Our inverter TIG welders strike the arc without touching the work, using a high-frequency starter on its own circuit board. We need an adjustable open-air spark gap for that board, fitted at our factory and also sold as a spare.

1. Quantity: 100,000 a year.
2. Voltage: the starter charges to 4,000 V if the gap doesn't fire. The surface path over the part between its two live sides must be at least 12 mm, leaving out the width of the mounting screws.
3. Setting: any gap from 0.15 to 0.75 mm can be set on a feeler gauge and locked, using only the 7 mm open spanners in our service kit. The lock must bear 0.5 N m.
4. Alignment: the sparking faces are in line within 0.15 mm and parallel within 0.05 mm.
5. Duty: about a second of firing at each start. It must also survive non-stop firing with 3 W lost in the gap, in fan-driven air at 40 °C.
6. Board: 1.6 mm thick. Two blunt ST3.9 x 9.5 thread-cutting screws, 11 mm apart, come from below in nylon cup washers with a 2 mm floor. Two solder slots, 7 x 1 mm, lie across the line of the screws, 22.5 mm between centres, evenly about the screws.
7. Room: 45 mm along the line of the screws, 10 mm across it, 25 mm above the board and 5 mm below. With the case off, both ends are clear for tools.
8. Handling: each sparking end bears a 50 N pull, cold or hot. Each terminal bears 10 N in any direction before soldering.
9. Service: worn sparking ends can be dressed, and replaced with the terminals still soldered.

The welder's earthed case is the guard. The maker should be a general electrical component firm with presswork, wire forming, machining, moulding, welding, grinding and assembly, and the usual suppliers of castings, ceramics, springs, fasteners and plating.

# The design

**What the starter asks of the gap**

1. **Load cases.** The part is a switch without moving contacts. It must hold off 4,000 V everywhere except between two faces, and keep those faces where they were set. Locking at 0.5 N m on an M4 thread pulls with about 0.5 / (0.2 x 0.004) = 625 N. The other loads are 50 N on a sparking end, 10 N on a terminal and 3 W of heat.

**Keeping two points in line**

2. **One block carries both electrodes.** Two separate metal posts soldered into the board would be simpler. But a 6.5 mm wide post in a 7 mm slot can sit 0.25 mm off either way, and the faces must line up within 0.15 mm. A U-shaped insulating block lets both arms be drilled in line in one jig.

3. **The electrodes lie parallel to the board.** Upright, two 2.4 mm heads, two 3.2 mm nuts and two 5 mm arms already use 21.2 of the 25 mm height. That leaves under 4 mm for the slot, the terminals and the screws' travel. Lying down, the axis sits 15 mm up and the block is 20 mm high.

4. **Both electrodes are adjustable.** One fixed electrode would save a setting, but it would be a second kind of piece and harder to replace. Two equal screws keep the gap central as both ends wear.

5. **The thread is M4 x 0.7.** The 7 mm spanner settles this: it fits the ISO 4032 M4 nut, while M3 takes 5.5 mm and M5 takes 8 mm. One turn moves a face 0.7 mm, and one flat about 0.12 mm.

**A block that stays hard and doesn't track**

6. **The insulator is BMC, a glass-filled polyester thermoset.** A common thermoplastic is quicker to mould but softens under long firing. Fired ceramic stands the heat, but can't be tapped like a moulding. BMC stays hard to about 150 °C, takes a tapped thread and expands much as brass does.

7. **The board sets the width.** Terminals 0.5 mm thick on the outer faces, with centres 22.5 mm apart, leave 22 mm for the block. An 11 mm slot then leaves arms 5.3 mm thick at the axis. After the countersink, 5.1 mm of thread remains. Its sheared area is about 48 mm², so 625 N gives 13 MPa.

8. **The slot has a full round floor.** From one screw down the wall, round the 5.5 mm radius and up again is 1 + 17.3 + 1 = 19.3 mm. Square corners would concentrate stress where the arms meet the base, and would be harder to wipe clean. The slot is open above and on both broad sides, so heat and ozone escape, and gauge and emery get in.

**Locking and conducting with one nut**

9. **A nut outside each arm clamps the terminal.** It pulls the screw outward against the arm's thread and presses the terminal to the arm. One nut thus locks the setting and makes the contact, and its force closes within the arm instead of bending it. A slit arm with a clamp screw would flex a brittle moulding at every setting and still need a joint for the terminal.

10. **The screw is brass C360, with a 14.5 mm shank.** At a 0.4 mm gap, 1.6 mm remains between nut and head for slackening and wear. A relief 3 mm across lets the nut run up to the head.

**An end that survives the spark**

11. **The sparking ends are tungsten.** Bare brass would erode quickly; a solid tungsten screw would be hard to thread. A tip 2.5 mm across stands 1.5 mm out of the brass and passes through the M4 threads with its screw.

12. **The tip is pressed in cold.** Brazing would anneal the brass. A 2.025 h6 stem in a 2 H7 socket is 0.009 to 0.025 mm tight, with about 0.5 mm of brass under the thread's root. Heating by 125 K takes off about 2 x 125 x 0.000016 = 0.004 mm, so the loosest pair still grips.

**Sitting on the board**

13. **The terminals are flat strips of spring-temper phosphor bronze C510, 6.5 x 0.5 mm.** Brass C260 costs less, but would bend at about 7 N outward, short of the 10 N asked. A 0.7 mm brass strip would hold, but would leave under 0.05 mm between its outer face and the slot's edge. At 0.5 mm, the strips have 0.5 mm of total play in the slots, both along and across. The 2.8 mm eye runs from 0.6 to 3.4 mm below the base, across the board's underside, so solder can pass through it.

14. **The mounting holes are 3.4 mm across and 7 mm deep.** The screws reach 9.5 - 1.6 - 2 = 5.9 mm in. A 1.5 mm radius at each hole's floor leaves 1.4 mm of wall toward the slot; a square floor would leave 0.8 mm.

**Making 100,000 a year**

- **Insulator:** compression moulded in a two-plate mould parted at the base, with core pins for the mounting holes and no slides. This asks for 0.5° of draft all round. Both arms are then drilled in line, countersunk and tapped in a jig.
- **Electrode screw:** turned from 7 mm hexagon bar, with socket and thread cut in one chucking so that they share an axis.
- **Tip:** sliced from ground 2.5 mm rod. The stem and sparking face are ground, and the edge is tumbled.
- **Terminal tab:** pierced and blanked in a progressive die, then tumbled.
- **Lock nut:** bought, ISO 4032 M4, zinc-plated steel.

**Assembling and setting**

1. Press a tip into each screw, up to its shoulder.
2. Run a nut up each screw and slip a tab over the shank.
3. Drive each screw into its arm from outside, and point the tabs past the base.
4. Advance both screws evenly onto a 0.4 mm shim, by the fingers only.
5. Hold each head and tighten its nut to 0.3 to 0.5 N m.
6. Pull the shim, gauge the gap again and test the firing voltage.

**Check against the brief**

- **Quantity:** the processes suit 100,000 a year; output to be tested.
- **Surface path, 12 mm:** met. The shortest is across the base, 22 - 2 x 3.9 = 14.2 mm.
- **Gap, 0.15 to 0.75 mm:** to be tested. The screws' travel covers the range, but locking takes up any thread play left and can open the gap by up to 0.27 mm. So it must be gauged with the nuts tight, and 0.15 mm is the hardest to hold. It should fire at about 1.1 to 3.5 kV, below the 4 kV charge.
- **7 mm spanner:** met, for heads and nuts.
- **Lock, 0.5 N m:** 13 MPa in the arm thread. Stripping is estimated near 1 N m hot; to be tested.
- **Alignment, 0.15 and 0.05 mm:** to be tested. The draft tilts each nut's seat by 0.06 mm across its width, which the thread play must absorb.
- **Non-stop 3 W:** to be tested. The arm threads are estimated at 100 °C in the draught. If the fan stops they may reach 140 °C, close to the material's limit.
- **Board:** met. Screws 11 mm apart and tabs at 22.5 mm centres fit it. The cup washers must stay, since bare screw heads would lie under 2 mm from the live tabs.
- **Room:** met. It is 38.8 mm long even with the gap opened to 2 mm, 8.5 mm across, 20 mm high and 4.2 mm below the board.
- **Tip, 50 N:** estimated to hold 90 N at 145 °C at the loosest fit; to be tested.
- **Terminal, 10 N any way:** estimated to hold outward, its weakest way, when pulled at the eye. 10 N x 13.5 mm over 0.27 mm³ is 500 MPa, and the spring-temper bronze yields above 550 MPa. That leaves little to spare, so a 10 N pull must prove it. At the strip's very end, 17.25 mm from the nut's edge, 10 N gives about 640 MPa and may bend it, so the pull must be tried there too, and a harder temper chosen if the strip stays bent. Along, it holds: 10 N over (6.5 - 4.3) x 0.5 = 1.1 mm² is 9 MPa. Across, 10 N at the end turns the strip with 0.21 N m; whether a nut tightened to only 0.3 N m stops it from swinging is still to be worked out and tested.
- **Service:** met. Screw, nut and tip come out together past the soldered tab. At the smallest gap, the nut starts to run onto the relief and lose thread after about 0.3 mm of wear per tip.

One misuse remains. A spanner that forces the tips together spreads the arms, and may split the base at about 0.35 N m. The setting instructions, which also go with each spare, therefore say: turn the screws inward by the fingers only, and use the spanners just to hold the heads and turn the nuts.

design.py (build123d, millimetres) builds the pieces and their assembly, and ends with product, the parts list, where each made piece names the folder of its shop programs. Its other words: bodies: what moves as one, the first standing still; joins: how the copies of a body hold; joints: a tree, each at 0 in the pose drawn; after: joints that move first; holds_by: the pair that keeps a setting, or hand, or load; lifted: off the floor for this move; stops: copies that meet at the end of a range; order: each copy with the way it comes from, and how far; show: about six seconds of the product at work; stands: false if it is held, hung or bolted down; mounted: what a wall, door or bench holds; comes_out: pulls right out; part_of: the larger machine; yearly: how many are made in a year; spec: the ratings, loads, sizes and flows of such a product.

FILE: design.py
"""Adjustable spark gap for the high-frequency arc starter of a TIG welder."""
from math import radians, tan

from build123d import *


# ISO metric thread M4 x 0.7 of arms, screws and nuts
THREAD_D = 4
PITCH = 0.7

# Insulator: a thermoset, which doesn't track under the spark, stays hard when hot and expands as brass does
BODY_W = 22
BODY_H = 20
BODY_T = 8.5
SLOT_W = 11
SLOT_FLOOR = 6.5
AXIS_H = 15  # the electrodes' axis above the base
CORNER_R = 0.8
EDGE_R = 0.3
DRAFT = 0.5  # all round; the tabs lean with it and the nuts bed on them within their thread play
MOUTH_D = 4.5  # lead-in of the arm threads

# Mounting: the base stands on the welder's 1.6 board, with the tabs soldered into two slots in it. The welder's two
# blunt ST3.9 x 9.5 thread-cutting screws sit in nylon cup washers with a 2 mm floor, which shield their heads from the tabs.
MOUNT_D = 3.4
MOUNT_SPAN = 11
MOUNT_DEPTH = 7  # the screws reach 5.9 in
FLOOR_R = 1.5  # keeps a wall toward the slot
BOARD_PLAY = 0.5  # of a tab in the board's slot

# Electrode screw
HEAD_AF = 7
HEAD_H = 2.4
SHANK_L = 14.5
RELIEF_W = 1.2  # thread relief, so that the nut runs right up to the head
RELIEF_D = 3
END_CHAMFER = 0.5
SOCKET_D = 2  # reamed H7
SOCKET_DEPTH = 4
SOCKET_CHAMFER = 0.1

# Tip: its stem is pressed cold into the socket, up to the shoulder
TIP_D = 2.5
TIP_OUT = 1.5
TIP_EDGE_R = 0.15
STEM_D = SOCKET_D + 0.025  # ground h6, stays tight when the brass is hot
STEM_L = 3
STEM_LEAD = 0.4
STEM_LEAD_ANGLE = 15
TIP_L = TIP_OUT + STEM_L

# Terminal tab
TAB_L = 24.5
TAB_W = 6.5
TAB_T = 0.5  # thicker would crowd the board's slot, so the strip is of spring temper instead
TAB_SPAN = 17  # from screw hole to solder eye
TAB_HOLE_D = 4.3  # ISO 273 fine clearance for M4
EYE_D = 2.8

# Lock nut, ISO 4032 M4, tightened to 0.5 N m at most
NUT_AF = 7
NUT_H = 3.2
NUT_CHAMFER_ANGLE = 30

# Setting
GAP = 2  # open, before it is set
WORKING_GAP = 0.4  # gauged with the nuts tight, fires at about 2.2 kV; 0.15 to 0.75 gives 1.1 to 3.5 kV
HEAD_ANGLES = (0, 4)  # left, right
NUT_ANGLE = 12

# Places along the electrodes' axis, from the middle of the gap
TAB_AT = BODY_W / 2 - AXIS_H * tan(radians(DRAFT))
NUT_AT = TAB_AT + TAB_T
HEAD_AT = GAP / 2 + TIP_OUT + SHANK_L
AXIS_Z = BODY_T / 2

# Turns of screws and nuts, in degrees
PER_MM = 360 / PITCH
TO_WORKING_GAP = (GAP - WORKING_GAP) / 2 * PER_MM
TIPS_MEET = GAP * PER_MM  # one screw alone
SCREW_OUT = (GAP / 2 + TIP_OUT - NUT_AT - NUT_H) * PER_MM
NUT_AT_HEAD = (HEAD_AT - NUT_AT - NUT_H) * PER_MM
NUT_SLACK = 2 * 360

SIDES = ((1, "left", -1), (2, "right", 1))  # copy, name, way outward along x


def make_insulator(tapped=True):
    """U-shaped block, standing on its base; as moulded, its arms are solid."""
    with BuildPart() as body:
        with BuildSketch():
            Rectangle(BODY_W, BODY_T)
        extrude(amount=BODY_H)
        draft(body.faces().filter_by(Axis.Z, reverse=True), Plane.XY, DRAFT)
        # Slot with a round floor
        with BuildSketch(Plane.XZ):
            with BuildLine():
                floor = CenterArc((0, SLOT_FLOOR + SLOT_W / 2), SLOT_W / 2, 180 + DRAFT, 180 - 2 * DRAFT)
                left = PolarLine(floor @ 0, BODY_H, 90 + DRAFT)
                right = PolarLine(floor @ 1, BODY_H, 90 - DRAFT)
                Line(left @ 1, right @ 1)
            make_face()
        extrude(amount=BODY_T, both=True, mode=Mode.SUBTRACT)
        # Rounded arm ends and long edges; the base's edge is the parting line and stays sharp
        fillet(body.edges().filter_by(Axis.Y).group_by(Axis.Z)[-1], CORNER_R)
        broad_faces = body.faces().sort_by(SortBy.AREA)[-2:]
        fillet([edge for edge in broad_faces.edges() if edge.center().Z > EDGE_R], EDGE_R)
        # Mounting holes
        with BuildSketch():
            with GridLocations(MOUNT_SPAN, 0, 2, 1):
                Circle(MOUNT_D / 2)
        extrude(amount=MOUNT_DEPTH, taper=DRAFT, mode=Mode.SUBTRACT)
        floors = [face for face in body.faces().filter_by(Plane.XY) if 0 < face.center().Z < AXIS_H]
        fillet(ShapeList(floors).edges(), FLOOR_R)
        # Arm threads
        if tapped:
            with Locations(*[Location((way * TAB_AT, 0, AXIS_H), (0, way * 90, 0)) for way in (-1, 1)]):
                CounterSinkHole(THREAD_D / 2, MOUTH_D / 2, BODY_W / 2, 90)
    return body.part


def make_electrode_screw():
    """Hexagon head below z = 0, shank above it, with the tip's socket in its end."""
    with BuildPart() as screw:
        with BuildSketch():
            RegularPolygon(HEAD_AF / 2, 6, major_radius=False)
        extrude(amount=-HEAD_H)
        with BuildSketch():
            Circle(RELIEF_D / 2)
        extrude(amount=RELIEF_W)
        with BuildSketch(Plane.XY.offset(RELIEF_W)):
            Circle(THREAD_D / 2)
        extrude(amount=SHANK_L - RELIEF_W)
        chamfer(screw.edges().sort_by(Axis.Z)[-1], END_CHAMFER)
        with Locations((0, 0, SHANK_L)):
            CounterSinkHole(SOCKET_D / 2, SOCKET_D / 2 + SOCKET_CHAMFER, SOCKET_DEPTH, 90)
    return screw.part


def make_tip():
    """Stepped tungsten pin with its sparking face at z = 0."""
    with BuildPart() as tip:
        with BuildSketch():
            Circle(TIP_D / 2)
        extrude(amount=TIP_OUT)
        fillet(tip.edges().sort_by(Axis.Z)[0], TIP_EDGE_R)
        with BuildSketch(Plane.XY.offset(TIP_OUT)):
            Circle(STEM_D / 2)
        extrude(amount=STEM_L - STEM_LEAD)
        extrude(tip.faces().sort_by(Axis.Z)[-1], amount=STEM_LEAD, taper=STEM_LEAD_ANGLE)
    return tip.part


def make_terminal_tab():
    """Flat strip with its screw hole at the origin and its solder eye toward -y."""
    with BuildPart() as tab:
        with BuildSketch():
            with Locations((0, -TAB_SPAN / 2)):
                SlotOverall(TAB_L, TAB_W, rotation=90)
            Circle(TAB_HOLE_D / 2, mode=Mode.SUBTRACT)
            with Locations((0, -TAB_SPAN)):
                Circle(EYE_D / 2, mode=Mode.SUBTRACT)
        extrude(amount=TAB_T)
    return tab.part


def make_lock_nut():
    """ISO 4032 M4, standing on z = 0."""
    with BuildPart() as nut:
        with BuildSketch():
            RegularPolygon(NUT_AF / 2, 6, major_radius=False)
        extrude(amount=NUT_H)
        # Bore and chamfered corners
        ridge = NUT_AF / 2 + NUT_H / 2 / tan(radians(NUT_CHAMFER_ANGLE))
        with BuildSketch(Plane.XZ):
            Polygon((THREAD_D / 2, 0), (NUT_AF / 2, 0), (ridge, NUT_H / 2), (NUT_AF / 2, NUT_H), (THREAD_D / 2, NUT_H), align=None)
        revolve(mode=Mode.INTERSECT)
    return nut.part


if __name__ == "__main__":
    screw, tip, tab, nut = make_electrode_screw(), make_tip(), make_terminal_tab(), make_lock_nut()
    # On each side, z points outward along the electrodes' axis
    sides = [Location((0, AXIS_H, AXIS_Z), (0, way * 90, 0)) for _, _, way in SIDES]
    assembly = Compound(children=[
        Location((0, 0, AXIS_Z), (-90, 0, 0)) * make_insulator(),  # Insulator-1
        *[side * Pos(Z=TAB_AT) * Rot(X=-DRAFT) * tab for side in sides],  # Terminal tab
        *[side * Pos(Z=NUT_AT) * Rot(Z=NUT_ANGLE) * nut for side in sides],  # Lock nut
        *[side * Pos(Z=HEAD_AT) * Rot(180, 0, angle) * screw for side, angle in zip(sides, HEAD_ANGLES)],  # Electrode screw
        *[side * Pos(Z=GAP / 2) * tip for side in sides],  # Tip
    ])

product = {
    "name": "Adjustable spark gap for a high-frequency arc starter",
    "yearly": 100000,
    "part_of": "TIG welder",
    "stands": False, "mounted": ["Insulator-1"],  # in use its base is screwed to the welder's board
    "pieces": {
        "Insulator": {"folder": "insulator", "material": "BMC", "finish": "white plastic",
                      "threads": [{"male": False, "d": THREAD_D, "pitch": PITCH, "from": [way * TAB_AT, 0, AXIS_H], "to": [way * SLOT_W / 2, 0, AXIS_H]} for way in (-1, 1)]},
        "Electrode screw": {"folder": "electrode_screw", "material": "brass C360", "finish": "brass",
                            "threads": [{"male": True, "d": THREAD_D, "pitch": PITCH, "from": [0, 0, SHANK_L], "to": [0, 0, RELIEF_W]}]},
        "Tip": {"folder": "tip", "material": "tungsten", "finish": "dark grey tungsten"},
        "Terminal tab": {"folder": "terminal_tab", "material": "phosphor bronze C510", "finish": "bronze"},
        "Lock nut": {"bought": "ISO4032 M4", "finish": "zinc steel"},
    },
    "bodies": {
        "frame": ["Insulator-1"],
        **{f"{side} tab": [f"Terminal tab-{n}"] for n, side, _ in SIDES},
        **{f"{side} electrode": [f"Electrode screw-{n}", f"Tip-{n}"] for n, side, _ in SIDES},
        **{f"{side} nut": [f"Lock nut-{n}"] for n, side, _ in SIDES},
    },
    "joins": [[f"Tip-{n}", f"Electrode screw-{n}", "press"] for n, _, _ in SIDES],
    "joints": [joint for n, side, way in SIDES for joint in (
        {"name": f"{side} setting", "type": "screw", "on": "frame", "moves": f"{side} electrode", "pitch": PITCH,
         "at": [way * TAB_AT, AXIS_H, AXIS_Z], "axis": [-way, 0, 0], "range": [SCREW_OUT, TIPS_MEET], "comes_out": True,
         "after": {f"{side} lock": NUT_AT_HEAD}, "holds_by": [f"Lock nut-{n}", f"Terminal tab-{n}"]},
        {"name": f"{side} lock", "type": "screw", "on": f"{side} electrode", "moves": f"{side} nut", "pitch": PITCH,
         "at": [way * NUT_AT, AXIS_H, AXIS_Z], "axis": [way, 0, 0], "range": [0, NUT_AT_HEAD]},  # off its arm, the nut runs the whole shank
        # A slack tab swings on the screw's shank, and comes off with the screw
        {"name": f"{side} swing", "type": "hinge", "on": "frame", "moves": f"{side} tab", "at": [way * TAB_AT, AXIS_H, AXIS_Z],
         "axis": [way, tan(radians(DRAFT)), 0], "lifted": True, "after": {f"{side} lock": NUT_SLACK}, "holds_by": [f"Lock nut-{n}", f"Terminal tab-{n}"]},
    )],
    "stops": [stop for n, side, _ in SIDES for stop in (
        {"joint": f"{side} setting", "at": TIPS_MEET, "between": [f"Tip-{n}", f"Tip-{3 - n}"]},
        {"joint": f"{side} lock", "at": 0, "between": [f"Lock nut-{n}", f"Terminal tab-{n}"]},
        {"joint": f"{side} lock", "at": NUT_AT_HEAD, "between": [f"Lock nut-{n}", f"Electrode screw-{n}"]},
    )],
    "order": [
        {"put": ["Insulator-1"]},
        *[step for n, side, way in SIDES for step in (
            {"group": f"{side} electrode", "steps": [
                {"put": [f"Electrode screw-{n}"]},
                {"put": [f"Tip-{n}"], "from": [-way, 0, 0], "travel": TIP_L},
                {"put": [f"Lock nut-{n}"], "from": [-way, 0, 0], "travel": SHANK_L + TIP_L},
                {"put": [f"Terminal tab-{n}"], "from": [-way, 0, 0], "travel": SHANK_L + TIP_L},
            ]},
            {"put": [f"@{side} electrode"], "from": [way, 0, 0], "travel": SHANK_L},
        )],
    ],
    "show": [  # slacken the nuts, close the gap to its working size, lock
        {"move": {"left lock": NUT_SLACK, "right lock": NUT_SLACK}, "seconds": 2},
        {"move": {"left setting": TO_WORKING_GAP, "right setting": TO_WORKING_GAP}, "seconds": 3},
        {"move": {"left lock": TO_WORKING_GAP, "right lock": TO_WORKING_GAP}, "seconds": 1},
    ],
    "spec": {
        "volts": 4000, "watts": 3, "grams": 12,  # the starter's charge if the gap doesn't fire, and the loss while it does
        "size": [2 * (HEAD_AT + HEAD_H), BODY_H - AXIS_H + (TAB_L + TAB_SPAN) / 2, BODY_T],
        "mates": [["Insulator-1", f"holes {MOUNT_SPAN}"],
                  *[[f"Terminal tab-{n}", f"board slot {TAB_W + BOARD_PLAY:g} x {TAB_T + BOARD_PLAY:g}"] for n, _, _ in SIDES]],
        "loads": [{"joint": "left lock", "newton_metres": 0.5},
                  {"on": "Tip-1", "newtons": 50, "way": [1, 0, 0]},
                  {"on": "Terminal tab-1", "newtons": 10, "way": [0, -1, 0]},  # a pull along the tab and across it; outward, 10 N brings the strip to 500 MPa, below its yield
                  {"on": "Terminal tab-2", "newtons": 10, "way": [0, 0, 1], "at": [(BODY_W + TAB_T) / 2, AXIS_H - TAB_SPAN, AXIS_Z]}],
    },
}
